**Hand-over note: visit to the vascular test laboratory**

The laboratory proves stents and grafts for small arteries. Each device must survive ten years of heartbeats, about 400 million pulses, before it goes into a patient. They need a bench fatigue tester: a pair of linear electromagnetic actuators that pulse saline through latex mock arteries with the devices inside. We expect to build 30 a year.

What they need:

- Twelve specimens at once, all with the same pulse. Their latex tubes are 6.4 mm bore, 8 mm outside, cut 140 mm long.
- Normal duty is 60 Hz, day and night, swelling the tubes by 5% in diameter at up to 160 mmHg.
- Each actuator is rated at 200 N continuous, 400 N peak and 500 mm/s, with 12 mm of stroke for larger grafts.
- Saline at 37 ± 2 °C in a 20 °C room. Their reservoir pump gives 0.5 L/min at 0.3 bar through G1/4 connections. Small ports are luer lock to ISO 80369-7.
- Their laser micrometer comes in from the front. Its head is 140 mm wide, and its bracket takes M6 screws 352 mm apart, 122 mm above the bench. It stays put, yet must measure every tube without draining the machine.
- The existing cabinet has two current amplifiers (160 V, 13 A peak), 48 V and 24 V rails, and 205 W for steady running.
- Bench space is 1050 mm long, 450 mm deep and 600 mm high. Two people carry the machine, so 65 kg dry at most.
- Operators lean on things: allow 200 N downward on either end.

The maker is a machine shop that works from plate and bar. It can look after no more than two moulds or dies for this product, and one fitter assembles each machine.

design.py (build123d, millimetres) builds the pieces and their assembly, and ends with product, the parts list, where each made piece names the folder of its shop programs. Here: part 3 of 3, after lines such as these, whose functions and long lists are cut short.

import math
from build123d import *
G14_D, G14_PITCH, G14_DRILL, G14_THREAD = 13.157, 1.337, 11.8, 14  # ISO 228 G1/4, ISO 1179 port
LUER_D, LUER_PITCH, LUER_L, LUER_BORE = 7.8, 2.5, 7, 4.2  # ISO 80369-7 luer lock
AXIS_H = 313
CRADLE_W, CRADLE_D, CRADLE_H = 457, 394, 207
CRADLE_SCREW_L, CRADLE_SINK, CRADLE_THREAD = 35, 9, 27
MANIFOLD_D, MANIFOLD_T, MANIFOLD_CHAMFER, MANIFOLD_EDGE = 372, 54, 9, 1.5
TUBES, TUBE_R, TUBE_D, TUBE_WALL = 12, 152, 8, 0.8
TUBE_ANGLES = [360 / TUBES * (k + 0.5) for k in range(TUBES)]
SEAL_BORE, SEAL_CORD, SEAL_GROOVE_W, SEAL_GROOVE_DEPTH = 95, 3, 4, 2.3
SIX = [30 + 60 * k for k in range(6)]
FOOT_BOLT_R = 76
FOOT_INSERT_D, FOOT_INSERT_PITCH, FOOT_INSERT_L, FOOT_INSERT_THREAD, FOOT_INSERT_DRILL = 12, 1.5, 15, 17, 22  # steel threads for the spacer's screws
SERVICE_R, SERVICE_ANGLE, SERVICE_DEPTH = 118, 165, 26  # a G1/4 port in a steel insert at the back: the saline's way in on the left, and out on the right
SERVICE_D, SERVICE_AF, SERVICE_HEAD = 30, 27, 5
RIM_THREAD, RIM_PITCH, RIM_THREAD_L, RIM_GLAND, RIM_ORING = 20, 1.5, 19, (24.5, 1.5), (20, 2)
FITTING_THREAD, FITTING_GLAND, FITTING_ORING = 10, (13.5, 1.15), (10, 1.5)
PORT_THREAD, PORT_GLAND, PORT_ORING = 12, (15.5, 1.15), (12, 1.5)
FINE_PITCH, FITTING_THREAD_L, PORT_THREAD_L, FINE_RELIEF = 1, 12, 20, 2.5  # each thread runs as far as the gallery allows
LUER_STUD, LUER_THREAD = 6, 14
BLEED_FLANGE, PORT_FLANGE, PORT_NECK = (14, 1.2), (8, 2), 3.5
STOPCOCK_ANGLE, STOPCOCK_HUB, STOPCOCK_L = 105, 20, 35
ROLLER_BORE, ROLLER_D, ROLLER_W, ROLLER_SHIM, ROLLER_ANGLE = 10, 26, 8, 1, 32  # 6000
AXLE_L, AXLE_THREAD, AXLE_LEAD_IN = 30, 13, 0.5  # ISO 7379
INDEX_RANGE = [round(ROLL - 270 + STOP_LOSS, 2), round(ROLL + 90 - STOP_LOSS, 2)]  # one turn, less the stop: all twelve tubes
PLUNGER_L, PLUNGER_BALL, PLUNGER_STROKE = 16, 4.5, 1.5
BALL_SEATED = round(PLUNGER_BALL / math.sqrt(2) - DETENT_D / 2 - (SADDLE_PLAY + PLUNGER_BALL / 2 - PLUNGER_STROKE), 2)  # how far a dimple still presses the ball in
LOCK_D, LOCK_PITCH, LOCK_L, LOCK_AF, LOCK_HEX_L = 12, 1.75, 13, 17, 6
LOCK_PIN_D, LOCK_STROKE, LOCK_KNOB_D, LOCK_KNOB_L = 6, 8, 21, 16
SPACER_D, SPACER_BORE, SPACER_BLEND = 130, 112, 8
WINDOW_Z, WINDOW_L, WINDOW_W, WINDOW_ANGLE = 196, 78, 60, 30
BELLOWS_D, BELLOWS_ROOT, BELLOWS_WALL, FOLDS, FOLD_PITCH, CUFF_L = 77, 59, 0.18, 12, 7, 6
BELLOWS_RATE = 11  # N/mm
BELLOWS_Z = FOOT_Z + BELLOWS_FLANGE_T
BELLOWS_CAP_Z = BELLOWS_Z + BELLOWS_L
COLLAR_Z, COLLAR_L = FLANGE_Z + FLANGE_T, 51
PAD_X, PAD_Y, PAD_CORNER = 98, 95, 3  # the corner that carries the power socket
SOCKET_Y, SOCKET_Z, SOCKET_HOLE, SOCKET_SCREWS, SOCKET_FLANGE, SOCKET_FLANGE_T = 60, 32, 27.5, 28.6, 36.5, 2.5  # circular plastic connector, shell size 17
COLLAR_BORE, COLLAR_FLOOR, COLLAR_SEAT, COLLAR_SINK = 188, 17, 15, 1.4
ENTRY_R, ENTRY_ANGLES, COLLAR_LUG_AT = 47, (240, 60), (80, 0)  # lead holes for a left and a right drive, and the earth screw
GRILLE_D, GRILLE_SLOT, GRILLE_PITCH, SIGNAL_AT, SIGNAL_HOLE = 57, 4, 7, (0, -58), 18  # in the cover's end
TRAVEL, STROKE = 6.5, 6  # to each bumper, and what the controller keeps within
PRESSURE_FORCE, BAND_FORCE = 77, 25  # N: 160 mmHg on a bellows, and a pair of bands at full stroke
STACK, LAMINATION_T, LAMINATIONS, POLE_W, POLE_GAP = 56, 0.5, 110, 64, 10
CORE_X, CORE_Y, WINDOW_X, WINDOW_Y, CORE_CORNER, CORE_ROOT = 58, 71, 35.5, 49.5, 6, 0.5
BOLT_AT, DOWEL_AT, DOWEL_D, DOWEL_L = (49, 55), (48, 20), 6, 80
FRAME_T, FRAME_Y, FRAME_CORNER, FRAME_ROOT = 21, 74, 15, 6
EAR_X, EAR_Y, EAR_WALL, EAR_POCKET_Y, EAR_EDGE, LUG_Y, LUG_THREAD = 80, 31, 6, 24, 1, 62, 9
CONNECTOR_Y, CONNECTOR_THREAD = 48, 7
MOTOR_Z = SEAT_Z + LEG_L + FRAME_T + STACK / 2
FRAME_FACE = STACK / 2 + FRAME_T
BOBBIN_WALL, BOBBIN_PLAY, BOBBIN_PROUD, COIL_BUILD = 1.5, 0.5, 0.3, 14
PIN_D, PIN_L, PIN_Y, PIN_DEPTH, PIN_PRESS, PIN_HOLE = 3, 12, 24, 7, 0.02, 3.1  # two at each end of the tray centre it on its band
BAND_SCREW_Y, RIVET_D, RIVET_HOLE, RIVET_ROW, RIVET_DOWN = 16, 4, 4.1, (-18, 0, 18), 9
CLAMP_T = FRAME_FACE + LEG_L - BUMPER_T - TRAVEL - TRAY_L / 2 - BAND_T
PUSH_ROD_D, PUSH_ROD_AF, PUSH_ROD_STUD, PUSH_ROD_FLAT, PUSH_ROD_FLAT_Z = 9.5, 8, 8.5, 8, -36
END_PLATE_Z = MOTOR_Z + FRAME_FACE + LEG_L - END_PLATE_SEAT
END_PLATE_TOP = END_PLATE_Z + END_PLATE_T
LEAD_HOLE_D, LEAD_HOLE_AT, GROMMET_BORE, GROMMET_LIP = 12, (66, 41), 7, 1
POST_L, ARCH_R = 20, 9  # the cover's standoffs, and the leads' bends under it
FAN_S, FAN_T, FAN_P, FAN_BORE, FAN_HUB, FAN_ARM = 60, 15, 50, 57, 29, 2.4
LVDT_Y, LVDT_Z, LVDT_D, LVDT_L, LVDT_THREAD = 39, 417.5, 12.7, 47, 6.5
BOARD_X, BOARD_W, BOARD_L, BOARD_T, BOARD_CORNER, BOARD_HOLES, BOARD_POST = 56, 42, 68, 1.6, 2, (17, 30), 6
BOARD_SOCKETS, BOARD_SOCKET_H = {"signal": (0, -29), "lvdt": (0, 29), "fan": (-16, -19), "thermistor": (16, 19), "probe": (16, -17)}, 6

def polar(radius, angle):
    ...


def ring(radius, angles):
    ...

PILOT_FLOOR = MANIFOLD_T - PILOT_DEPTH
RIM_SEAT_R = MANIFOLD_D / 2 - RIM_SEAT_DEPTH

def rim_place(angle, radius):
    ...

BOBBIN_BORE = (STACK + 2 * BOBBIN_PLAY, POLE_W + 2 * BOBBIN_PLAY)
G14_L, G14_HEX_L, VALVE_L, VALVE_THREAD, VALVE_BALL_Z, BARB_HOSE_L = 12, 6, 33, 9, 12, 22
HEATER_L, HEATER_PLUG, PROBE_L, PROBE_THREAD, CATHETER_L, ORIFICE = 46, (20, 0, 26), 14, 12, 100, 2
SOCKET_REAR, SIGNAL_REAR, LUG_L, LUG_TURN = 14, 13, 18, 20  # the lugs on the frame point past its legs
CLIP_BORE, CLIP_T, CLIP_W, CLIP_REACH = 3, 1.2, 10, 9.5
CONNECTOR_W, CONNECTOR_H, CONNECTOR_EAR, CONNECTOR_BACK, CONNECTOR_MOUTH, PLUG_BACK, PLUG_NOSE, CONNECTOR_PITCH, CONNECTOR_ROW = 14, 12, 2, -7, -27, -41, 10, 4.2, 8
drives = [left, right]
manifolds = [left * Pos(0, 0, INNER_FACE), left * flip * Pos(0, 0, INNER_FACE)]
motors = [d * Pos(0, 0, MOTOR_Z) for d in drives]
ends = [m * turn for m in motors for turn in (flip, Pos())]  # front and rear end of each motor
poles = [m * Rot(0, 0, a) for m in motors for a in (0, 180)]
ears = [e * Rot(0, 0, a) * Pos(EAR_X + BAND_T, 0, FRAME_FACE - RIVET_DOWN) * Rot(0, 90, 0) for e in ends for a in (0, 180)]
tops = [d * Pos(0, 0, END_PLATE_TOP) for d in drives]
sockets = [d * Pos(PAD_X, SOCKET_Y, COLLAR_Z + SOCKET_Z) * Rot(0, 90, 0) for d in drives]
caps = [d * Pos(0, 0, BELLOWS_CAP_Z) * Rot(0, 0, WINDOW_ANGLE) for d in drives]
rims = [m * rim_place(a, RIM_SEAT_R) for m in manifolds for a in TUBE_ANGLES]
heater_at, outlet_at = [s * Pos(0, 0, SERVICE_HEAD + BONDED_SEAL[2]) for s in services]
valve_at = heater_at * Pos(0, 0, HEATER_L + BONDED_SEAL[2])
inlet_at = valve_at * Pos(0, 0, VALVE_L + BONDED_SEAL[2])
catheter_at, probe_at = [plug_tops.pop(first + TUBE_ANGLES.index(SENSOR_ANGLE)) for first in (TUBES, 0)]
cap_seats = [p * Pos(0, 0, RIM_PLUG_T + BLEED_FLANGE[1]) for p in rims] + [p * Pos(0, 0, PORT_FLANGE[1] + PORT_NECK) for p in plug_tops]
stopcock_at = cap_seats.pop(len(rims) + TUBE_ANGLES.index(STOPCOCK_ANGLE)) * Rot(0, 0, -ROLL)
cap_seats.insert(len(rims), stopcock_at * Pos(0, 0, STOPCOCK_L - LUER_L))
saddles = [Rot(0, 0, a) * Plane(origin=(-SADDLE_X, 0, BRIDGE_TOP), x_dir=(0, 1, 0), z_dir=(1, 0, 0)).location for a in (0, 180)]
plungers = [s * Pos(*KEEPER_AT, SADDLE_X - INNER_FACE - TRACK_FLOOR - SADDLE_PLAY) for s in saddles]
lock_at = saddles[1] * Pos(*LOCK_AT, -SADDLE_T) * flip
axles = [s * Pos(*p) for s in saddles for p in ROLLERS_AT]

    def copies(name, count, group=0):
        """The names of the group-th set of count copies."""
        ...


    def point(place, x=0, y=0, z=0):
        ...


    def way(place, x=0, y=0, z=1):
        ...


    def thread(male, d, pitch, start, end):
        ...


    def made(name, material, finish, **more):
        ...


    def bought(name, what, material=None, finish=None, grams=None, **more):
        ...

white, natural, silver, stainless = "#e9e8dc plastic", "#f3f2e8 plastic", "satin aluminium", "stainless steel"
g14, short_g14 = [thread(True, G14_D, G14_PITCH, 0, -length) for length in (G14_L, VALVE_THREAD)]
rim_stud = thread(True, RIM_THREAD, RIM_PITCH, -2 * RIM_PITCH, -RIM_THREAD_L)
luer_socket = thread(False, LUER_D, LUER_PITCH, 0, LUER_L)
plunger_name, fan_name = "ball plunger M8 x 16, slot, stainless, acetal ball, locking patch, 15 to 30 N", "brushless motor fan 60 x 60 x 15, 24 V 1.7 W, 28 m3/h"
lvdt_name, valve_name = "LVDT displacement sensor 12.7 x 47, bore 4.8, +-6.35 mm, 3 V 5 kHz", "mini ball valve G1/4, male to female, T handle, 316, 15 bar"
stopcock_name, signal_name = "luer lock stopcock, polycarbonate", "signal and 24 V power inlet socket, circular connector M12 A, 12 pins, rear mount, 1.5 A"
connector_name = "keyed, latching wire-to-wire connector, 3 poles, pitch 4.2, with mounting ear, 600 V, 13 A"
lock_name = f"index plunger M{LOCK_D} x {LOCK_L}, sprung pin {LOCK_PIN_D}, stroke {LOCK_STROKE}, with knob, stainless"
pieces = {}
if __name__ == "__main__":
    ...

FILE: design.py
    for entry in [
        *[made(name, "HDPE", white) for name in ("Base plate", "Left front plate", "Right front plate", "Rear plate", "Side support", "Saddle block", "Bridge")],
        made("Saddle", "aluminium 6061-T6", silver),
        made("Manifold", "acetal (POM)", natural, threads=[
            *[{"male": False, "d": RIM_THREAD, "pitch": RIM_PITCH, "from": point(rim_place(a, RIM_SEAT_R)), "to": point(rim_place(a, RIM_SEAT_R), z=-RIM_THREAD_L - 2)} for a in TUBE_ANGLES],
            *[{"male": False, "d": d, "pitch": pitch, "from": [*p, start], "to": [*p, end]} for d, pitch, start, end, places in (
                (FITTING_THREAD, FINE_PITCH, 0, FITTING_THREAD_L + 1.5, ring(TUBE_R, TUBE_ANGLES)), (PORT_THREAD, FINE_PITCH, MANIFOLD_T, MANIFOLD_T - PORT_THREAD_L - 1.5, ring(TUBE_R, TUBE_ANGLES)),
                (RIM_THREAD, RIM_PITCH, MANIFOLD_T, MANIFOLD_T - RIM_THREAD_L - 2, [polar(SERVICE_R, SERVICE_ANGLE)]),
                (FOOT_INSERT_D, FOOT_INSERT_PITCH, PILOT_FLOOR, PILOT_FLOOR - FOOT_INSERT_THREAD, ring(FOOT_BOLT_R, SIX))) for p in places]]),
        made("Keeper", "aluminium 6061-T6", silver),
        made("Service insert", "stainless steel 316", stainless, threads=[rim_stud, thread(False, G14_D, G14_PITCH, SERVICE_HEAD, SERVICE_HEAD - G14_THREAD)]),
        made("Tie rod", "acetal (POM)", natural),
        made("Tube fitting", "acetal (POM)", "#f1eccf plastic", threads=[thread(True, FITTING_THREAD, FINE_PITCH, -FINE_RELIEF, -FITTING_THREAD_L)]),
        made("Rim plug", "PPSU", "#e4dba6 plastic", threads=[rim_stud]),
        made("Port plug", "acetal (POM)", "black plastic", threads=[thread(True, PORT_THREAD, FINE_PITCH, -FINE_RELIEF, -PORT_THREAD_L)]),
        made("Spacer", "aluminium 6061-T6", silver),
        made("Collar", "aluminium 6061-T6", silver),
        made("Cover", "ABS V0", "#e6e6e2 paint"),
        made("Bellows flange", "stainless steel 316", stainless),
        made("Bellows cap", "stainless steel 316", stainless),
        made("Push rod", "stainless steel 303", stainless, threads=[thread(True, 6, 1, 2, PUSH_ROD_STUD)]),
        made("Motor frame", "aluminium 6061-T6", "aluminium"),
        made("Lamination", "electrical steel M400-50A", "dark grey steel"),
        made("Bobbin", "PA12", "white plastic"),
        made("Magnet tray", "aluminium 6061-T6", "aluminium"),
        made("Flexure band", "stainless spring steel 301", stainless, flexible=True),
        made("Pressure plate", "stainless steel 304", stainless),
        made("Band clamp", "aluminium 6061-T6", "aluminium", threads=[thread(False, 6, 1, CLAMP_T, 0)]),
        made("Bumper", "rubber", "black rubber"),  # polyurethane sheet
        *[made(name, "aluminium 5052-H32", "aluminium") for name in ("End plate", "Socket plate")],
        made("Sensor clamp", "aluminium 6061-T6", "aluminium"),
        made("Sensor board", "FR4", "green"),
        *[bought(name, f"ISO4762 M8x{CRADLE_SCREW_L}", finish=stainless) for name in ("Base screw", "Bridge screw", "Saddle screw")],
        bought("Wall screw", f"ISO4762 M8x{CRADLE_SCREW_L}", finish="blackened steel"),
        # Every thread on a drive, the push rod's too, takes medium threadlocker, which is not listed among the joins
        *[bought(name, what, finish=stainless) for name, what in {
            "Rod screw": "ISO4762 M8x60", "Foot screw": "ISO7380 M8x25", "Rod washer": "ISO7089 M8", "Axle washer": "ISO7089 M8", "Axle nut": "ISO7040 M8",
            "Keeper screw": "ISO4762 M6x25", "Clip screw": "ISO4762 M4x8", "Connector screw": "ISO4762 M3x8", "Collar screw": "ISO4762 M6x25", "Leg screw": "ISO4762 M6x20",
            "Stack bolt": "ISO4762 M5x110", "Stack washer": "ISO7089 M5", "Stack nut": "ISO7040 M5", "Cap screw": "ISO4762 M4x16", "Band screw": "ISO10642 M4x16", "Fan screw": "ISO4762 M4x20", "Lug screw": "ISO4762 M4x8",
            "Socket screw": "ISO4762 M3x8", "Plate screw": "ISO4762 M3x8", "Clamp screw": "ISO4762 M3x10", "Board screw": "ISO4762 M3x5", "Pinch screw": "ISO4762 M3x16", "Cover screw": "ISO10642 M6x16",
            "Dowel": f"ISO2338 {DOWEL_D}x{DOWEL_L}", "Tray pin": f"ISO2338 {PIN_D}x{PIN_L}", "Roller": "BEARING 6000", "Roller inner ring": "BEARING 6000"}.items()],  # the rollers are stainless, with two seals
        bought("Rivet", "steel blind rivet 4 x 16, dome, zinc steel, grip 8.5 to 12", "mild steel", "zinc steel", 2, set=True),
        bought("Roller axle", f"shoulder screw ISO 7379, {ROLLER_BORE} x {AXLE_L}, M8, stainless", "stainless steel 304", stainless, 33, threads=[thread(True, 8, 1.25, -AXLE_L, -AXLE_L - AXLE_THREAD)]),
        bought("Roller shim", "shim washer DIN 988, 10 x 16 x 1, stainless", "stainless steel 304", stainless, 1),
        bought("Foot insert", "threaded insert M8 in M12 x 1.5, 15 long, slotted, stainless", "stainless steel 303", stainless, 7,
               threads=[thread(True, FOOT_INSERT_D, FOOT_INSERT_PITCH, 0, -FOOT_INSERT_L), thread(False, 8, 1.25, 0, -FOOT_INSERT_L)]),
        *[bought(name, "ORING {}x{}".format(*size), "rubber EPDM") for name, size in
          {"Fitting seal": FITTING_ORING, "Rim seal": RIM_ORING, "Insert seal": RIM_ORING, "Port seal": PORT_ORING, "Flange seal": (SEAL_BORE, SEAL_CORD)}.items()],
        bought("Bracket insert", "knurled flanged insert M6 x 22 for plastics", "stainless steel 303", "dark grey steel", 6, threads=[thread(False, 6, 1, 1.5, -22)]),
        bought("Plunger body", plunger_name, "stainless steel 303", stainless, 4.8, threads=[thread(True, 8, 1.25, 0, -PLUNGER_L)]),
        bought("Plunger ball", plunger_name, "acetal (POM)", "white plastic", 0.1),
        bought("Lock body", lock_name, "stainless steel 303", stainless, 19, threads=[thread(True, LOCK_D, LOCK_PITCH, 0, -LOCK_L)]),
        bought("Lock pin", lock_name, "stainless steel 303", stainless, 50),
        bought("Cover standoff", f"male-female hexagon standoff M6 x {POST_L} + 12, 10 across flats, brass", "brass", "brass", 14,
               threads=[thread(True, 6, 1, 0, -12), thread(False, 6, 1, POST_L, POST_L - 12)]),
        bought("Board standoff", "brass board pillar M3 x 6, stud 6, 5.5 across flats", "brass", "brass", 1.4,
               threads=[thread(True, 3, 0.5, 0, -6), thread(False, 3, 0.5, BOARD_POST, BOARD_POST - 4.5)]),
        bought("Socket standoff", f"brass board pillar M3 x {POST_L}, stud 6, 5.5 across flats", "brass", "brass", 4.3,
               threads=[thread(True, 3, 0.5, 0, -6), thread(False, 3, 0.5, POST_L, POST_L - 8)]),
        bought("Tube tie", "braided polyester twine 0.5 mm", "PET", "#e6dca8 plastic", 0.03),
        bought("Bonded seal", "bonded seal G 1/4, 13.74 x 20.57 x 2.03, stainless ring, EPDM lip", "stainless steel 316", stainless, 2.5),
        bought("Mock artery", "latex tube 6.4 x 8, 140 long", "rubber NR", "#d9c650 rubber", 2.5, tube=TUBE_D),
        bought("Bleed luer", "female luer lock adapter M6, flange with sealing lip, black", "PP", "#33332e plastic", 0.5,
               threads=[thread(True, 6, 1, 0, -LUER_STUD), thread(True, LUER_D, LUER_PITCH, BLEED_FLANGE[1], BLEED_FLANGE[1] + LUER_L)]),
        bought("Port luer", "female luer lock adapter M6, flange with sealing lip, natural", "PP", "#dcdcd2 plastic", 0.5,
               threads=[thread(True, 6, 1, 0, -LUER_STUD), thread(True, LUER_D, LUER_PITCH, PORT_FLANGE[1] + PORT_NECK, PORT_FLANGE[1] + PORT_NECK + LUER_L)]),
        bought("Luer cap", "male luer lock cap", "PP", "white plastic", 0.5, threads=[luer_socket]),
        bought("Stopcock body", stopcock_name, "PC", "clear", 2.2, threads=[luer_socket, thread(True, LUER_D, LUER_PITCH, STOPCOCK_L - LUER_L, STOPCOCK_L)]),
        bought("Stopcock handle", stopcock_name, "HDPE", "#2c35b0 plastic", 1),
        bought("Fill valve body", valve_name, "stainless steel 316", stainless, 62, threads=[short_g14, thread(False, G14_D, G14_PITCH, VALVE_L, VALVE_L - VALVE_THREAD)]),
        bought("Fill valve handle", valve_name, "stainless steel 316", "red paint", 7),
        bought("Restrictor", f"hose barb G1/4, hose 6 mm, with {ORIFICE} mm orifice", "stainless steel 316", stainless, 24, threads=[short_g14]),
        bought("Heater", "in-line flow heater G1/4, male to female, 48 V 120 W, finned passage, with thermostat, thermal fuse and M8 plug", "stainless steel 316", stainless, 110,
               threads=[g14, thread(False, G14_D, G14_PITCH, HEATER_L, HEATER_L - VALVE_THREAD)]),
        bought("Temperature probe", "Pt100 temperature sensor M6, 3 x 40, with sealing lip and plug", "stainless steel 316", stainless, 11, threads=[thread(True, 6, 1, 0, -PROBE_THREAD)]),
        bought("Pressure transducer", "catheter-tip pressure sensor, 4 French x 100, M6 with sealing lip and plug, -50 to 300 mmHg, 24 V, 0 to 10 V out", "stainless steel 316", stainless, 10,
               threads=[thread(True, 6, 1, 0, -PROBE_THREAD)]),
        bought("Bellows", f"formed metal bellows 59 x 77 x 96, 12 convolutions, wall {BELLOWS_WALL}, {BELLOWS_RATE} N/mm", "stainless steel 316", "#8c8c84 steel", 83, flexible=True),
        # The maker winds the wire on the bobbin, nine layers of sixteen, 24 x 13.5 over the enamel, with the start lead beside them; the winding is drawn as one block
        bought("Winding", "motor coil winding, 144 turns of enamelled copper wire 1.4 mm, 13 A peak", "copper", "copper", 593),
        bought("Magnet", "NdFeB block magnet 64 x 35 x 8, N48SH, epoxy coated", "neodymium", "black paint", 133),  # magnetised across the gap, the two of a tray opposite ways
        bought("LVDT body", lvdt_name, "stainless steel 430", stainless, 20),
        bought("LVDT core", lvdt_name, "stainless steel 316", stainless, 2.5, threads=[thread(True, 3, 0.5, 0, 1 - LVDT_THREAD)]),
        bought("Fan frame", fan_name, "PBT-GF30", "black plastic", 24),
        bought("Fan rotor", fan_name, "PBT-GF30", "dark grey plastic", 17),
        bought("Power socket", "power inlet socket, circular connector CPC size 17, 9 pins, square flange, 250 V, 13 A", "PA6-GF30", "black plastic", 18),
        bought("Signal socket", signal_name, "brass, nickel plated", "nickel", 21, threads=[thread(True, 16, 1.5, 0, 10)]),
        bought("Socket nut", "panel nut M16 x 1.5, 19 across flats", "brass, nickel plated", "nickel", 2.8, threads=[thread(False, 16, 1.5, 0, 3)]),
        *[bought(name, f"rubber grommet for a {LEAD_HOLE_D} mm hole, {LEAD_HOLE_D} x {GROMMET_BORE}, 5 mm panel", "rubber EPDM", "black rubber", 1) for name in ("Grommet", "Entry grommet")],
        bought("Stator socket", connector_name, "PA6 V0", "white plastic", 4),
        bought("Stator plug", connector_name, "PA6 V0", "white plastic", 3),
        bought("Lead clip", "nylon P-clip 3 mm, 10 wide, M4, black", "PA6", "black plastic", 0.5, flexible=True),
        bought("Earth lug", "earth tag M4, serrated, crimped, for 1.5 mm2", "copper, tinned", "tin", 0.8),
        bought("Thermistor", "NTC thermistor temperature sensor 10 k in an M4 ring lug", "copper, tinned", "tin", 1),
    ]:
        pieces.update(entry)

    sides = ("left", "right")
    stacks = [copies("Lamination", LAMINATIONS, k) for k in range(len(poles))]

    def armature(k):
        return [c for name, count in (("Magnet tray", 1), ("Magnet", 2), ("Band clamp", 2), ("Band screw", 4), ("Tray pin", 4), ("Push rod", 1), ("Bellows cap", 1), ("Cap screw", 1), ("LVDT core", 1))
                for c in copies(name, count, k)]

    cradle = [c for name, count in (("Base plate", 1), ("Left front plate", 1), ("Right front plate", 1), ("Rear plate", 1), ("Side support", 2), ("Saddle block", 2), ("Bridge", 1), ("Saddle", 2), ("Base screw", 8),
                                    ("Wall screw", 4), ("Bridge screw", 8), ("Saddle screw", 4), ("Bracket insert", 4), ("Keeper", 2), ("Keeper screw", 4), ("Plunger body", 2), ("Lock body", 1),
                                    ("Roller shim", 4), ("Roller inner ring", 4), ("Roller axle", 4), ("Axle washer", 4), ("Axle nut", 4)) for c in copies(name, count)]
    drum = [c for name, count in {
        "Manifold": 2, "Tie rod": 3, "Rod washer": 6, "Rod screw": 6, "Fitting seal": 24, "Tube fitting": 24, "Rim seal": 24, "Rim plug": 24, "Bleed luer": 24, "Port seal": 24, "Port plug": 24,
        "Port luer": 22, "Luer cap": 46, "Stopcock body": 1, "Mock artery": 12, "Tube tie": 24, "Insert seal": 2, "Service insert": 2, "Bonded seal": 4,
        "Heater": 1, "Temperature probe": 1, "Pressure transducer": 1, "Fill valve body": 1, "Restrictor": 2, "Flange seal": 2,
        "Stator socket": 2, "Stator plug": 2, "Connector screw": 2, "Lead clip": 2, "Clip screw": 2,
        "Foot insert": 12, "Foot screw": 12, "Spacer": 2, "Bellows flange": 2, "Bellows": 2, "Collar": 2, "Collar screw": 12, "Leg screw": 8, "Power socket": 2, "Socket screw": 8, "Motor frame": 4,
        "Lamination": 4 * LAMINATIONS, "Bobbin": 4, "Winding": 4, "Dowel": 8, "Stack washer": 16, "Stack bolt": 8, "Stack nut": 8, "Earth lug": 4, "Thermistor": 2, "Lug screw": 6, "Flexure band": 4, "Pressure plate": 8, "Rivet": 24,
        "Bumper": 4, "LVDT body": 2, "Sensor clamp": 2, "Pinch screw": 2, "Clamp screw": 4, "End plate": 2, "Grommet": 4, "Fan frame": 2, "Fan screw": 8, "Board standoff": 8, "Sensor board": 2, "Board screw": 8,
        "Cover standoff": 8, "Cover": 2, "Cover screw": 8, "Entry grommet": 2, "Socket standoff": 4, "Socket plate": 2, "Plate screw": 4, "Signal socket": 2, "Socket nut": 2}.items() for c in copies(name, count)]

    # ------------------------------------------------------------ order of assembly
    def put(names, direction=None, travel=40, **more):
        step = {"put": [names] if isinstance(names, str) else names, **more}
        return {**step, "from": direction, "travel": travel} if direction else step

    def group(name, *steps):
        return {"group": name, "steps": list(steps)}

    def drive_steps(k):
        side, d = sides[k], drives[k]
        out, inward, sideways = way(d), way(d, z=-1), way(d, 1, 0, 0)
        own = lambda name, count=1: copies(name, count, k)
        steps = []
        for n, pole in enumerate(poles[2 * k:2 * k + 2], 2 * k + 1):
            steps += [group(f"coil {n}", put(f"Bobbin-{n}"), put(f"Winding-{n}", in_place="wound")),
                      group(f"pole {n}", *[put(sheet, out, 5) for sheet in stacks[n - 1]], put(copies("Dowel", 2, n - 1), out, 80), put(f"@coil {n}", way(pole, -1, 0, 0), 45))]
        suspension = []
        for n, end in enumerate(ends[2 * k:2 * k + 2], 2 * k + 1):
            suspension.append(put(f"Flexure band-{n}", way(end), 60))
            for m, ear in enumerate(ears[2 * n - 2:2 * n], 2 * n - 1):
                suspension += [put(f"Pressure plate-{m}", way(ear), 20), put(copies("Rivet", len(RIVET_ROW), m - 1), way(ear), 20)]
            suspension += [put(f"Band clamp-{n}", way(end)), put(copies("Band screw", 2, n - 1), way(end))]
        front_frame, rear_frame = own("Motor frame", 2)
        return steps + [
            group(f"{side} tray", put(own("Magnet tray")), put(own("Tray pin", 4)[:2], inward, 20), put(own("Tray pin", 4)[2:], out, 20),
                  *[put(m, sideways, 20) for m in own("Magnet", 2)], put(own("LVDT core"), out, 20)),
            # The power socket comes with its loom crimped on; the stator plug on the loom's other end passes through the socket's hole.
            group(f"{side} collar", put(own("Collar")), put(own("Bumper", 2)[0], out, 50), put(own("Entry grommet"), out, 50),
                  put(own("Power socket"), way(sockets[k])), put(own("Socket screw", 4), way(sockets[k])), put(f"Earth lug-{k + 3}", out, 50), put(f"Lug screw-{k + 5}", out, 50)),
            group(f"{side} bellows", put(own("Bellows flange")), put(own("Bellows"), out, 20), put(own("Bellows cap"), out, 20)),
            group(f"{side} spacer", put(own("Spacer")), put(f"@{side} bellows", inward, 130)),
            group(f"{side} signal socket", put(own("Socket plate")), put(own("Signal socket"), inward), put(own("Socket nut"), out, 20)),
            group(f"{side} end plate", put(own("End plate")), put(own("Grommet", 2), out, 10), put(own("Bumper", 2)[1], inward, 20), put(own("Sensor clamp"), inward, 20), put(own("Clamp screw", 2), out),
                  put(own("Fan frame") + own("Fan rotor"), out), put(own("Fan screw", 4), out),
                  put(own("Board standoff", 4), out), put(own("Sensor board"), out), put(own("Board screw", 4), out),
                  put(own("Socket standoff", 2), out), put(f"@{side} signal socket", out), put(own("Plate screw", 2), out)),
            group(f"{side} motor", put(front_frame), put(f"@pole {2 * k + 1}", out, 70), put(f"@pole {2 * k + 2}", out, 70), put(rear_frame, out, 60),
                  put(own("Stack washer", 8)[:4], inward), put(own("Stack bolt", 4), inward, 140), put(own("Stack washer", 8)[4:], out), put(own("Stack nut", 4), out),
                  put(own("Lead clip"), inward), put(own("Clip screw"), inward), put(own("Stator socket"), sideways), put(own("Connector screw"), sideways),
                  put(own("Earth lug"), out), put(own("Lug screw"), out), put(own("Thermistor"), out), put(f"Lug screw-{k + 3}", out), put(f"@{side} tray", out, 140), *suspension,
                  put(f"@{side} collar", inward, 60), put(own("Leg screw", 4), inward), put(own("Push rod"), inward)),
        ]

    def mounting_steps(k):
        """The keepers hold the drum down while one drive is on and the other is not."""
        side, d = sides[k], drives[k]
        out = way(d)
        own = lambda name, count=1: copies(name, count, k)
        reach = lambda direction, length: [round(length * v, 1) for v in direction]
        return [
            put(f"@{side} spacer", out),
            # Each foot screw is set in from the side, and a straight driver comes down through the flange.
            *[put(screw, path=[reach(out, 60), reach(way(d, *polar(1, a), 0), 80)]) for screw, a in zip(own("Foot screw", 6), SIX)],
            put(f"@{side} motor", out, 50), put(own("Collar screw", 6), out, 180), put(own("Cap screw"), way(caps[k], 0, 1, 0), 80),
            put(own("Stator plug"), path=[reach(out, -12), reach(way(d, 1, 0, 0), 50)]),
            put(f"@{side} end plate", out, 60), put(own("Cover standoff", 4), out), put(own("LVDT body"), out, 60), put(own("Pinch screw"), way(d, 0, 1, 0), 20),
            put(own("Cover"), out, 160), put(own("Cover screw", 4), out),
        ]

    def manifold_steps(k):
        out, inward = way(manifolds[k]), way(manifolds[k], z=-1)
        own = lambda name, count=TUBES: copies(name, count, k)
        steps = [put(own("Manifold", 1)), put(own("Foot insert", 6), out, 25), put(own("Fitting seal"), inward, 10), put(own("Tube fitting"), inward, 20),
                 put(own("Port seal"), out, 10), put(own("Port plug"), out, 30), put(own("Port luer", TUBES - 1), out, 20),
                 put(own("Insert seal", 1), out, 10), put(own("Service insert", 1), out, 30)]
        for n in range(k * TUBES, (k + 1) * TUBES):
            steps += [put(f"{name}-{n + 1}", way(rims[n]), 25) for name in ("Rim seal", "Rim plug", "Bleed luer", "Luer cap")]
        return group(f"{sides[k]} manifold", *steps, put(own("Flange seal", 1), out, 20))

    def saddle_steps(k):
        inward, out = way(saddles[k]), way(saddles[k], z=-1)
        own = lambda name: copies(name, 2, k)
        return group(f"{sides[k]} saddle", put(f"Saddle-{k + 1}"), put(own("Roller shim"), inward, 10), *[put(list(rings), inward, 20) for rings in zip(own("Roller inner ring"), own("Roller"))],
                     put(own("Roller axle"), inward, 50), put(own("Axle washer"), out, 20), put(own("Axle nut"), out, 20))

    west, east = [-1, 0, 0], [1, 0, 0]
    port_caps = copies("Luer cap", len(cap_seats))[len(rims):]

    order = [
        *drive_steps(0), *drive_steps(1), manifold_steps(0), manifold_steps(1), saddle_steps(0), saddle_steps(1),
        group("drum", put("@left manifold"), put(copies("Tie rod", 3), east), put(copies("Rod washer", 3), west), put(copies("Rod screw", 3), west, 80),
              put("@right manifold", east), put(copies("Rod washer", 3, 1), east), put(copies("Rod screw", 3, 1), east, 80)),
        group("bridge", put("Bridge-1"), put(copies("Saddle block", 2), [0, 0, -1]), put(copies("Bridge screw", 4, 1), [0, 0, 1], 50),
              *[put(f"@{s} saddle", [0, 0, 1]) for s in sides], put(copies("Saddle screw", 4), [0, 0, -1], 90)),
        group("cradle", put("Base plate-1"), put(["Left front plate-1", "Right front plate-1", "Rear plate-1"], [0, 0, 1]), put(copies("Base screw", 8), [0, 0, -1], 50),
              put(copies("Bracket insert", 2), [0, 1, 0]), put(copies("Bracket insert", 2, 1), [0, -1, 0]), put("Side support-1", west, 80), put("Side support-2", east, 80),
              put(copies("Wall screw", 2), [0, -1, 0], 50), put(copies("Wall screw", 2, 1), [0, 1, 0], 50), put("@bridge", [0, 0, 1], 200), put(copies("Bridge screw", 4), [0, 0, 1], 50)),
        put("@cradle"), put("@drum", [0, 0, 1], 150),
        *[step for k, out in enumerate((west, east)) for step in (
            put(f"Keeper-{k + 1}", out), put(copies("Keeper screw", 2, k), out), put([f"Plunger body-{k + 1}", f"Plunger ball-{k + 1}"], out))],
        put(["Lock body-1", "Lock pin-1"], east),
        *mounting_steps(0), *mounting_steps(1),
        put("Bonded seal-1", west, 10), put("Heater-1", west, 20), put("Bonded seal-2", west, 10), put(["Fill valve body-1", "Fill valve handle-1"], west, 15),
        put("Bonded seal-3", west, 10), put("Restrictor-1", west, 15), put("Bonded seal-4", east, 10), put("Restrictor-2", east, 15),
        put("Temperature probe-1", west, 50), put("Pressure transducer-1", east, CATHETER_L + 10), put(["Stopcock body-1", "Stopcock handle-1"], west, 20),
        put(port_caps[:TUBES - 1], west, 20), put(port_caps[TUBES - 1:], east, 20),
        put(copies("Mock artery", TUBES), in_place="threaded"),  # bowed in by hand and stretched over the barbs
        put(copies("Tube tie", 2 * TUBES), in_place="tied"),
    ]

    # ------------------------------------------------------------ cables
    def cable(k, d, finish, points, leaves, arrives):
        """A lead through points of drive k, with the ways in which it leaves its first terminal and arrives at its last; a point in a grommet brings its own way."""
        spans = [(Vector(b[:3]) - Vector(a[:3])).normalized() for a, b in zip(points, points[1:])]
        ways = [leaves, *[p[3] if len(p) > 3 else tuple(a + b) for p, a, b in zip(points[1:], spans, spans[1:])], arrives]
        return {"d": d, "finish": finish, "through": [["drum", point(drives[k], *p[:3]), way(drives[k], *w)] for p, w in zip(points, ways)]}

    def socket_pin(angle):
        y, z = polar(7, angle)
        return PAD_X - SOCKET_REAR, SOCKET_Y + y, COLLAR_Z + SOCKET_Z + z

    def board_plug(name, x=0, y=0):
        """The top of a socket, or of the pin that stands x, y from its middle."""
        return BOARD_X + BOARD_SOCKETS[name][0] + x, BOARD_SOCKETS[name][1] + y, END_PLATE_TOP + BOARD_POST + BOARD_T + BOARD_SOCKET_H

    def stator_pole(n, z):
        """Where a lead enters the back of the stator's socket or plug."""
        return CORE_X + CONNECTOR_ROW, CONNECTOR_Y + n * CONNECTOR_PITCH, MOTOR_Z + STACK / 2 + FRAME_T / 2 + z

    def through_spacer(k, plug, outside, window, lane):
        """From a unit's plug, in at a rear window, behind the bellows and through the collar's grommet, in which lane is its place. outside and window are angles."""
        entry = polar(ENTRY_R + lane, ENTRY_ANGLES[k])
        return [tuple((drives[k].inverse() * plug).position), (*polar(98, outside), WINDOW_Z - 2), (*polar(SPACER_D / 2, window), WINDOW_Z + 10), (*polar(ENTRY_R + lane, window), 236),
                (*entry, COLLAR_Z + 3, aft), (*entry, COLLAR_Z + COLLAR_FLOOR, aft)]

    def up_to_board(side, name, lane=0, rise=ARCH_R):
        """Through the end plate's grommet, and over in an arch to a socket."""
        x, y = LEAD_HOLE_AT[0] + lane, side * LEAD_HOLE_AT[1]
        plug = board_plug(name)
        over = Vector(plug[0] - x, plug[1] - y).normalized()
        arch = [(a + step * over.X, b + step * over.Y, plug[2] + rise, tuple(over)) for a, b, step in ((x, y, rise), (*plug[:2], -rise))]
        return [(x, y, END_PLATE_Z - 6, aft), (x, y, plug[2], aft), *arch, plug]

    coil_front, coil_rear = [MOTOR_Z + end * (BOBBIN_BORE[0] / 2 + BOBBIN_WALL + COIL_BUILD) for end in (-1, 1)]
    coil_edge, rear_face = BOBBIN_BORE[1] / 2, MOTOR_Z + FRAME_FACE
    lug_x, lug_in = polar(LUG_L, LUG_TURN)
    clip_y, clip_z = CLIP_REACH - LUG_Y, MOTOR_Z - FRAME_FACE - CLIP_T - CLIP_BORE / 2
    low, high = COLLAR_Z + COLLAR_FLOOR + 7, END_PLATE_TOP + POST_L + 2  # where leads run under the band, and over the board
    ahead, aft, across = (0, 0, -1), (0, 0, 1), (1, 0, 0)
    earth = "#8fae2c rubber"
    cables = [c for k in (0, 1) for c in (
        cable(k, 2.6, "red rubber", [(20, coil_edge, coil_rear), (25, 37, 415), (40, 42, 417, across), (56, 43, 417, across), (*stator_pole(-1, 0)[:2], 406, ahead), stator_pole(-1, CONNECTOR_BACK)], aft, ahead),
        cable(k, 2.6, "black rubber", [(-20, coil_edge, coil_rear), (-19, 39, 416), (-4, 51, 419, across), (28, 50, 420), (54, 47, 421, across),
                                       (*stator_pole(1, 0)[:2], 408, ahead), stator_pole(1, CONNECTOR_BACK)], aft, ahead),
        cable(k, 2.8, earth, [(lug_x, LUG_Y - lug_in, rear_face + 2.5), (44, 46.5, 413, across), (56, 46.5, 413, across), (*stator_pole(0, 0)[:2], 403, ahead), stator_pole(0, CONNECTOR_BACK)], (lug_x, -lug_in, 0), ahead),
        cable(k, 2.6, "red rubber", [(20, -coil_edge, coil_front), (20, -42, clip_z - 2, (0, -1, 0)), *[(x, clip_y, clip_z, (-1, 0, 0)) for x in (8, -8)],
                                     (-20, -42, clip_z - 2, (0, 1, 0)), (-20, -coil_edge, coil_front)], ahead, aft),
        *[cable(k, d, finish, [stator_pole(n, PLUG_BACK), (*stator_pole(n, 0)[:2], z, ahead), socket_pin(angle)], ahead, across)
          for n, d, finish, angle, z in ((-1, 2.6, "red rubber", 180, 322), (0, 2.8, earth, 135, 324), (1, 2.6, "black rubber", 90, 326))],
        cable(k, 2.8, earth, [(COLLAR_LUG_AT[0], LUG_L, COLLAR_Z + COLLAR_FLOOR + 2.5), (74, 31, 293), (65, 44, 296, (0, 1, 0.2)), socket_pin(225)], (0, 1, 0), across),
        cable(k, 1.4, "white rubber", [(lug_x, lug_in - LUG_Y, rear_face + 2), (52, -45, 414), *up_to_board(-1, "thermistor", -2, 5)], (lug_x, lug_in, 0), ahead),
        cable(k, 1.2, "grey rubber", [(LVDT_D / 2, LVDT_Y, LVDT_Z + LVDT_L - 4), (30, 38, high), (49, 32, high), board_plug("lvdt")], across, ahead),
        *[cable(k, 1.2, finish, [(FAN_S / 2, y - 2, END_PLATE_TOP + FAN_T - 3), (36, y - 4, high - 6), (39, y - 12, high - 1), board_plug("fan", y=y)], across, ahead) for y, finish in ((-1, "red rubber"), (1, "black rubber"))],
        *[cable(k, 1.2, finish, [(SIGNAL_AT[0], SIGNAL_AT[1] + y, END_PLATE_TOP + POST_L - SIGNAL_REAR), (5, y - 55, END_PLATE_TOP + 1.5), (28, y - 44, END_PLATE_TOP + 9), (47 + x, y - 35, high), board_plug("signal", x=x)], ahead, ahead)
          for x, y, finish in ((-6, 2, "red rubber"), (-4, 0, "black rubber"), (2, -2, "grey rubber"))])]
    cables += [  # each of these has two or three cores
        cable(0, 3, "black rubber", [*through_spacer(0, heater_at * Pos(HEATER_PLUG), 187, 189, -1.6), (-11, -40.5, 300), (20, -43, 299), (50, -40, low), (63, -18, low), (63, 16, low),
                                     (54, 40, low), (63, 57, low), socket_pin(270)], way(drives[0].inverse() * heater_at, 1, 0, 0), across),
        cable(0, 2.5, "grey rubber", [*through_spacer(0, probe_at * Pos(0, 0, PROBE_L), 193, 195, 1.6), (-12, -48, 300), (20, -50, 299), (52, -45, 301),
                                      (LEAD_HOLE_AT[0], -LEAD_HOLE_AT[1], 318, aft), *up_to_board(-1, "probe", 1.5)], aft, ahead),
        cable(1, 2.5, "grey rubber", [*through_spacer(1, catheter_at * Pos(0, 0, PROBE_L), 64, 50, 0), (35, 36, 300, across), (54, 35, 301),
                                      *[(LEAD_HOLE_AT[0], 37, z, aft) for z in (316, 410)], *up_to_board(1, "probe")], aft, ahead),
    ]

    show, fans = [], 0
    for moves, seconds in [step for index in (90, -90, 0) for step in (({"lock": LOCK_STROKE}, 0.2), *[({f"{s} stroke": to for s in sides}, 0.2) for to in (STROKE, -STROKE, STROKE, -STROKE, STROKE, 0)],
                                                                       ({"lock": 0}, 0.2), ({"index": index}, 0.9))]:
        fans += 400 * seconds
        show.append({"move": {**moves, **{f"{s} fan": round(fans) for s in sides}}, "seconds": seconds})

    product = {
        "name": "Stent and graft fatigue tester with two linear motors",
        "yearly": 30,
        "pieces": pieces,
        "bodies": {"cradle": cradle, "drum": drum, **{f"{s} armature": armature(k) for k, s in enumerate(sides)}, **{f"{s} fan": copies("Fan rotor", 1, k) for k, s in enumerate(sides)},
                   **{f"{s} detent": copies("Plunger ball", 1, k) for k, s in enumerate(sides)}, **{f"roller {n}": [f"Roller-{n}"] for n in range(1, 5)},
                   "stopcock": ["Stopcock handle-1"], "fill valve": ["Fill valve handle-1"], "lock": ["Lock pin-1"]},
        "joins": [
            *[[f"Bracket insert-{n}", wall, "press"] for n, wall in enumerate(("Left front plate-1", "Right front plate-1", "Rear plate-1", "Rear plate-1"), 1)],  # the knurl bites 0.2 a side and is drawn smooth
            *[[f"Mock artery-{n + 1}", f"Tube fitting-{m}", "press"] for n in range(TUBES) for m in (n + 1, 2 * TUBES - n)],
            *[[f"Tube tie-{m}", f"Mock artery-{n + 1}", "tie"] for n in range(TUBES) for m in (n + 1, 2 * TUBES - n)],
            *[[f"Bellows-{k}", f"{end}-{k}", "weld"] for k in (1, 2) for end in ("Bellows flange", "Bellows cap")],  # laser welds round the cuffs' ends, from the wet side; passivated afterwards
            *[[f"{held}-{k}", f"{clamp}-{k}", "clamp"] for k in (1, 2) for held, clamp in (("LVDT body", "Sensor clamp"), ("Push rod", "Bellows cap"))],
            *[[f"Tray pin-{n + 1}", f"Magnet tray-{n // 4 + 1}", "press"] for n in range(8)],
            *[[f"Bumper-{2 * k - 1}", f"Collar-{k}", "glue"] for k in (1, 2)], *[[f"Bumper-{2 * k}", f"End plate-{k}", "glue"] for k in (1, 2)],
            *[[f"Magnet-{n}", f"Magnet tray-{(n + 1) // 2}", "glue"] for n in range(1, 5)],  # rubber-toughened acrylic: a tray 25 K warmer shears it by 10%, about 3 MPa
            *[[f"Winding-{n}", f"Bobbin-{n}", "glue"] for n in range(1, 5)], *[[f"Bobbin-{n}", stack[end], "glue"] for n, stack in enumerate(stacks, 1) for end in (0, -1)],  # impregnating resin
            *[[below, above, "glue"] for stack in stacks for below, above in zip(stack, stack[1:])],  # bonding varnish
            *[[f"Flexure band-{n}", other, "glue"] for n in range(1, 5) for other in (f"Motor frame-{n}", *copies("Pressure plate", 2, n - 1))],  # acrylic film under the rivets, without its 0.05
            *[[f"Dowel-{n + 1}", f"Motor frame-{2 * (n // 4) + 1}", "glue"] for n in range(8)],
        ],
        "joints": [
            {"name": "index", "type": "hinge", "on": "cradle", "moves": "drum", "at": [0, 0, AXIS_H], "axis": east, "range": INDEX_RANGE, "holds_by": ["Plunger ball-1", "Manifold-1"]},
            *[{"name": f"roller {n}", "type": "hinge", "on": "cradle", "moves": f"roller {n}", "at": point(a, z=ROLLER_SHIM + ROLLER_W / 2), "axis": east} for n, a in enumerate(axles, 1)],
            *[{"name": f"{s} stroke", "type": "slide", "on": "drum", "moves": f"{s} armature", "at": point(motors[k]), "axis": way(drives[k], z=-1), "range": [-TRAVEL, TRAVEL],
               "flexes": f"Bellows-{k + 1}"} for k, s in enumerate(sides)],
            *[{"name": f"{s} fan", "type": "hinge", "on": "drum", "moves": f"{s} fan", "at": point(tops[k]), "axis": way(drives[k])} for k, s in enumerate(sides)],
            *[{"name": f"{s} detent", "type": "slide", "on": "cradle", "moves": f"{s} detent", "at": point(plungers[k]), "axis": way(plungers[k], z=-1), "range": [-BALL_SEATED, PLUNGER_STROKE - BALL_SEATED]}
              for k, s in enumerate(sides)],
            {"name": "lock", "type": "slide", "on": "cradle", "moves": "lock", "at": point(lock_at), "axis": way(lock_at, z=-1), "range": [0, LOCK_STROKE],
             "holds_by": ["Lock pin-1", "Lock body-1"]},
            {"name": "stopcock", "type": "hinge", "on": "drum", "moves": "stopcock", "at": point(stopcock_at, z=STOPCOCK_HUB), "axis": way(stopcock_at, 1, 0, 0), "range": [0, 90],
             "holds_by": ["Stopcock handle-1", "Stopcock body-1"]},
            {"name": "fill valve", "type": "hinge", "on": "drum", "moves": "fill valve", "at": point(valve_at, z=VALVE_BALL_Z), "axis": way(valve_at, 1, 0, 0), "range": [0, 90],
             "holds_by": ["Fill valve handle-1", "Fill valve body-1"]},
        ],
        "stops": [*[{"joint": f"{s} stroke", "at": at, "between": [f"Band clamp-{2 * k + n}", f"Bumper-{2 * k + n}"]} for k, s in enumerate(sides) for n, at in ((1, TRAVEL), (2, -TRAVEL))],
                  *[{"joint": "index", "at": at, "between": ["Manifold-1", "Keeper-1"]} for at in INDEX_RANGE]],
        "couples": [{"follows": f"roller {n + 1}", "drive": "index", "between": [f"Roller-{n + 1}", f"Manifold-{n // 2 + 1}"], "friction": True} for n in range(4)],
        "followers": [{"joint": f"{s} detent", "between": [f"Plunger ball-{k + 1}", f"Manifold-{k + 1}"], "toward": -1} for k, s in enumerate(sides)],
        "springs": [{"copy": f"Bellows-{k + 1}", "from": ["drum", point(drives[k], z=BELLOWS_Z)], "to": [f"{s} armature", point(drives[k], z=BELLOWS_CAP_Z)]} for k, s in enumerate(sides)],
        "bends": [*[[f"Flexure band-{n}", other] for n in range(1, 5) for other in (f"Magnet tray-{(n + 1) // 2}", f"Band clamp-{n}")], *[[f"Flexure band-{2 * k - 1}", f"Push rod-{k}"] for k in (1, 2)]],
        "drives": [
            *[{"joint": f"{s} stroke", "by": [f"Winding-{2 * k + 1}", f"Magnet-{2 * k + 1}"], "rated": 200, "peak": 400, "speed": 500} for k, s in enumerate(sides)],
            *[{"joint": f"{s} fan", "by": [f"Fan frame-{k + 1}", f"Fan rotor-{k + 1}"], "rated": 0.002, "peak": 0.004, "speed": 25200} for k, s in enumerate(sides)],
        ],
        # The load is saline, which the narrow bores make feel like 3.2 kg along the stroke; it doesn't hang on the cap
        "tools": [{"on": f"Bellows cap-{k + 1}", "at": point(drives[k], z=BELLOWS_CAP_Z), "payload_kg": 3.2} for k in (0, 1)],
        # Mains fuse, residual-current device, drivers and the latching stop button are in the controller's cabinet; the button cuts both amplifiers and the heater.
        # 160 V, 13 A peak, one current amplifier a motor, fused at 8 A slow: power socket (13 A pins), 1.5 mm2 leads, stator plug and socket (13 A), the two windings in series.
        # Earth: two pins of the power socket, each with a 1.5 mm2 lead to its own lug, on the collar and on the rear frame; the spacer lies on the collar with bare faces.
        # 48 V, 2.5 A, fused at 4 A, switched by the temperature loop while the saline circulates: left power socket, 0.5 mm2 lead, heater (own thermostat and thermal fuse).
        # 24 V, 0.11 A: signal socket, red and black leads beside the signals' ribbon, sensor board (own fuse); from the board the fan, the LVDT (AD598) and the stator's thermistor.
        # The board's probe socket takes the Pt100 on the left and the pressure catheter on the right. There are no brakes.
        # The signal leads' plugs are not drawn
        "cables": cables,
        "order": order,
        "show": show,
        "spec": {
            "grams": 56000,
            "size": [940, CRADLE_D, 510], "volts": 160, "watts": 205, "hot": {"Heater-1": 60},  # its wall, round saline at 37
            "mates": [["Service insert-1", "G1/4"], ["Bracket insert-1", "M6"]],
            # The cabinet's pump sends 0.5 L/min from the reservoir through the heater, the left chamber and all twelve tubes, and back from the right one; the heater covers the whole loop's loss.
            "flows": [{"of": "water", "bar": 0.3, "in": point(inlet_at, z=BARB_HOSE_L - 4), "out": out, "open": {"fill valve": 0, "stopcock": 0}, "shut": {"fill valve": 90}, "bore": ORIFICE}
                      for out in (point(outlet_at, z=BARB_HOSE_L - 4), point(stopcock_at, z=STOPCOCK_L - LUER_L - 1))],
            "work": [{"drive": f"{s} stroke", "by": "motor", "out": f"{s} stroke", "travel": 2 * STROKE, "newtons": PRESSURE_FORCE + BELLOWS_RATE * STROKE + BAND_FORCE, "rated": 200} for s in sides],
            "loads": [*[{"joint": f"{s} stroke", "newtons": 400} for s in sides], *[{"in": f"Manifold-{k}", "bar": 1.1} for k in (1, 2)]],  # what the peak force makes in a shut circuit
        },
    }
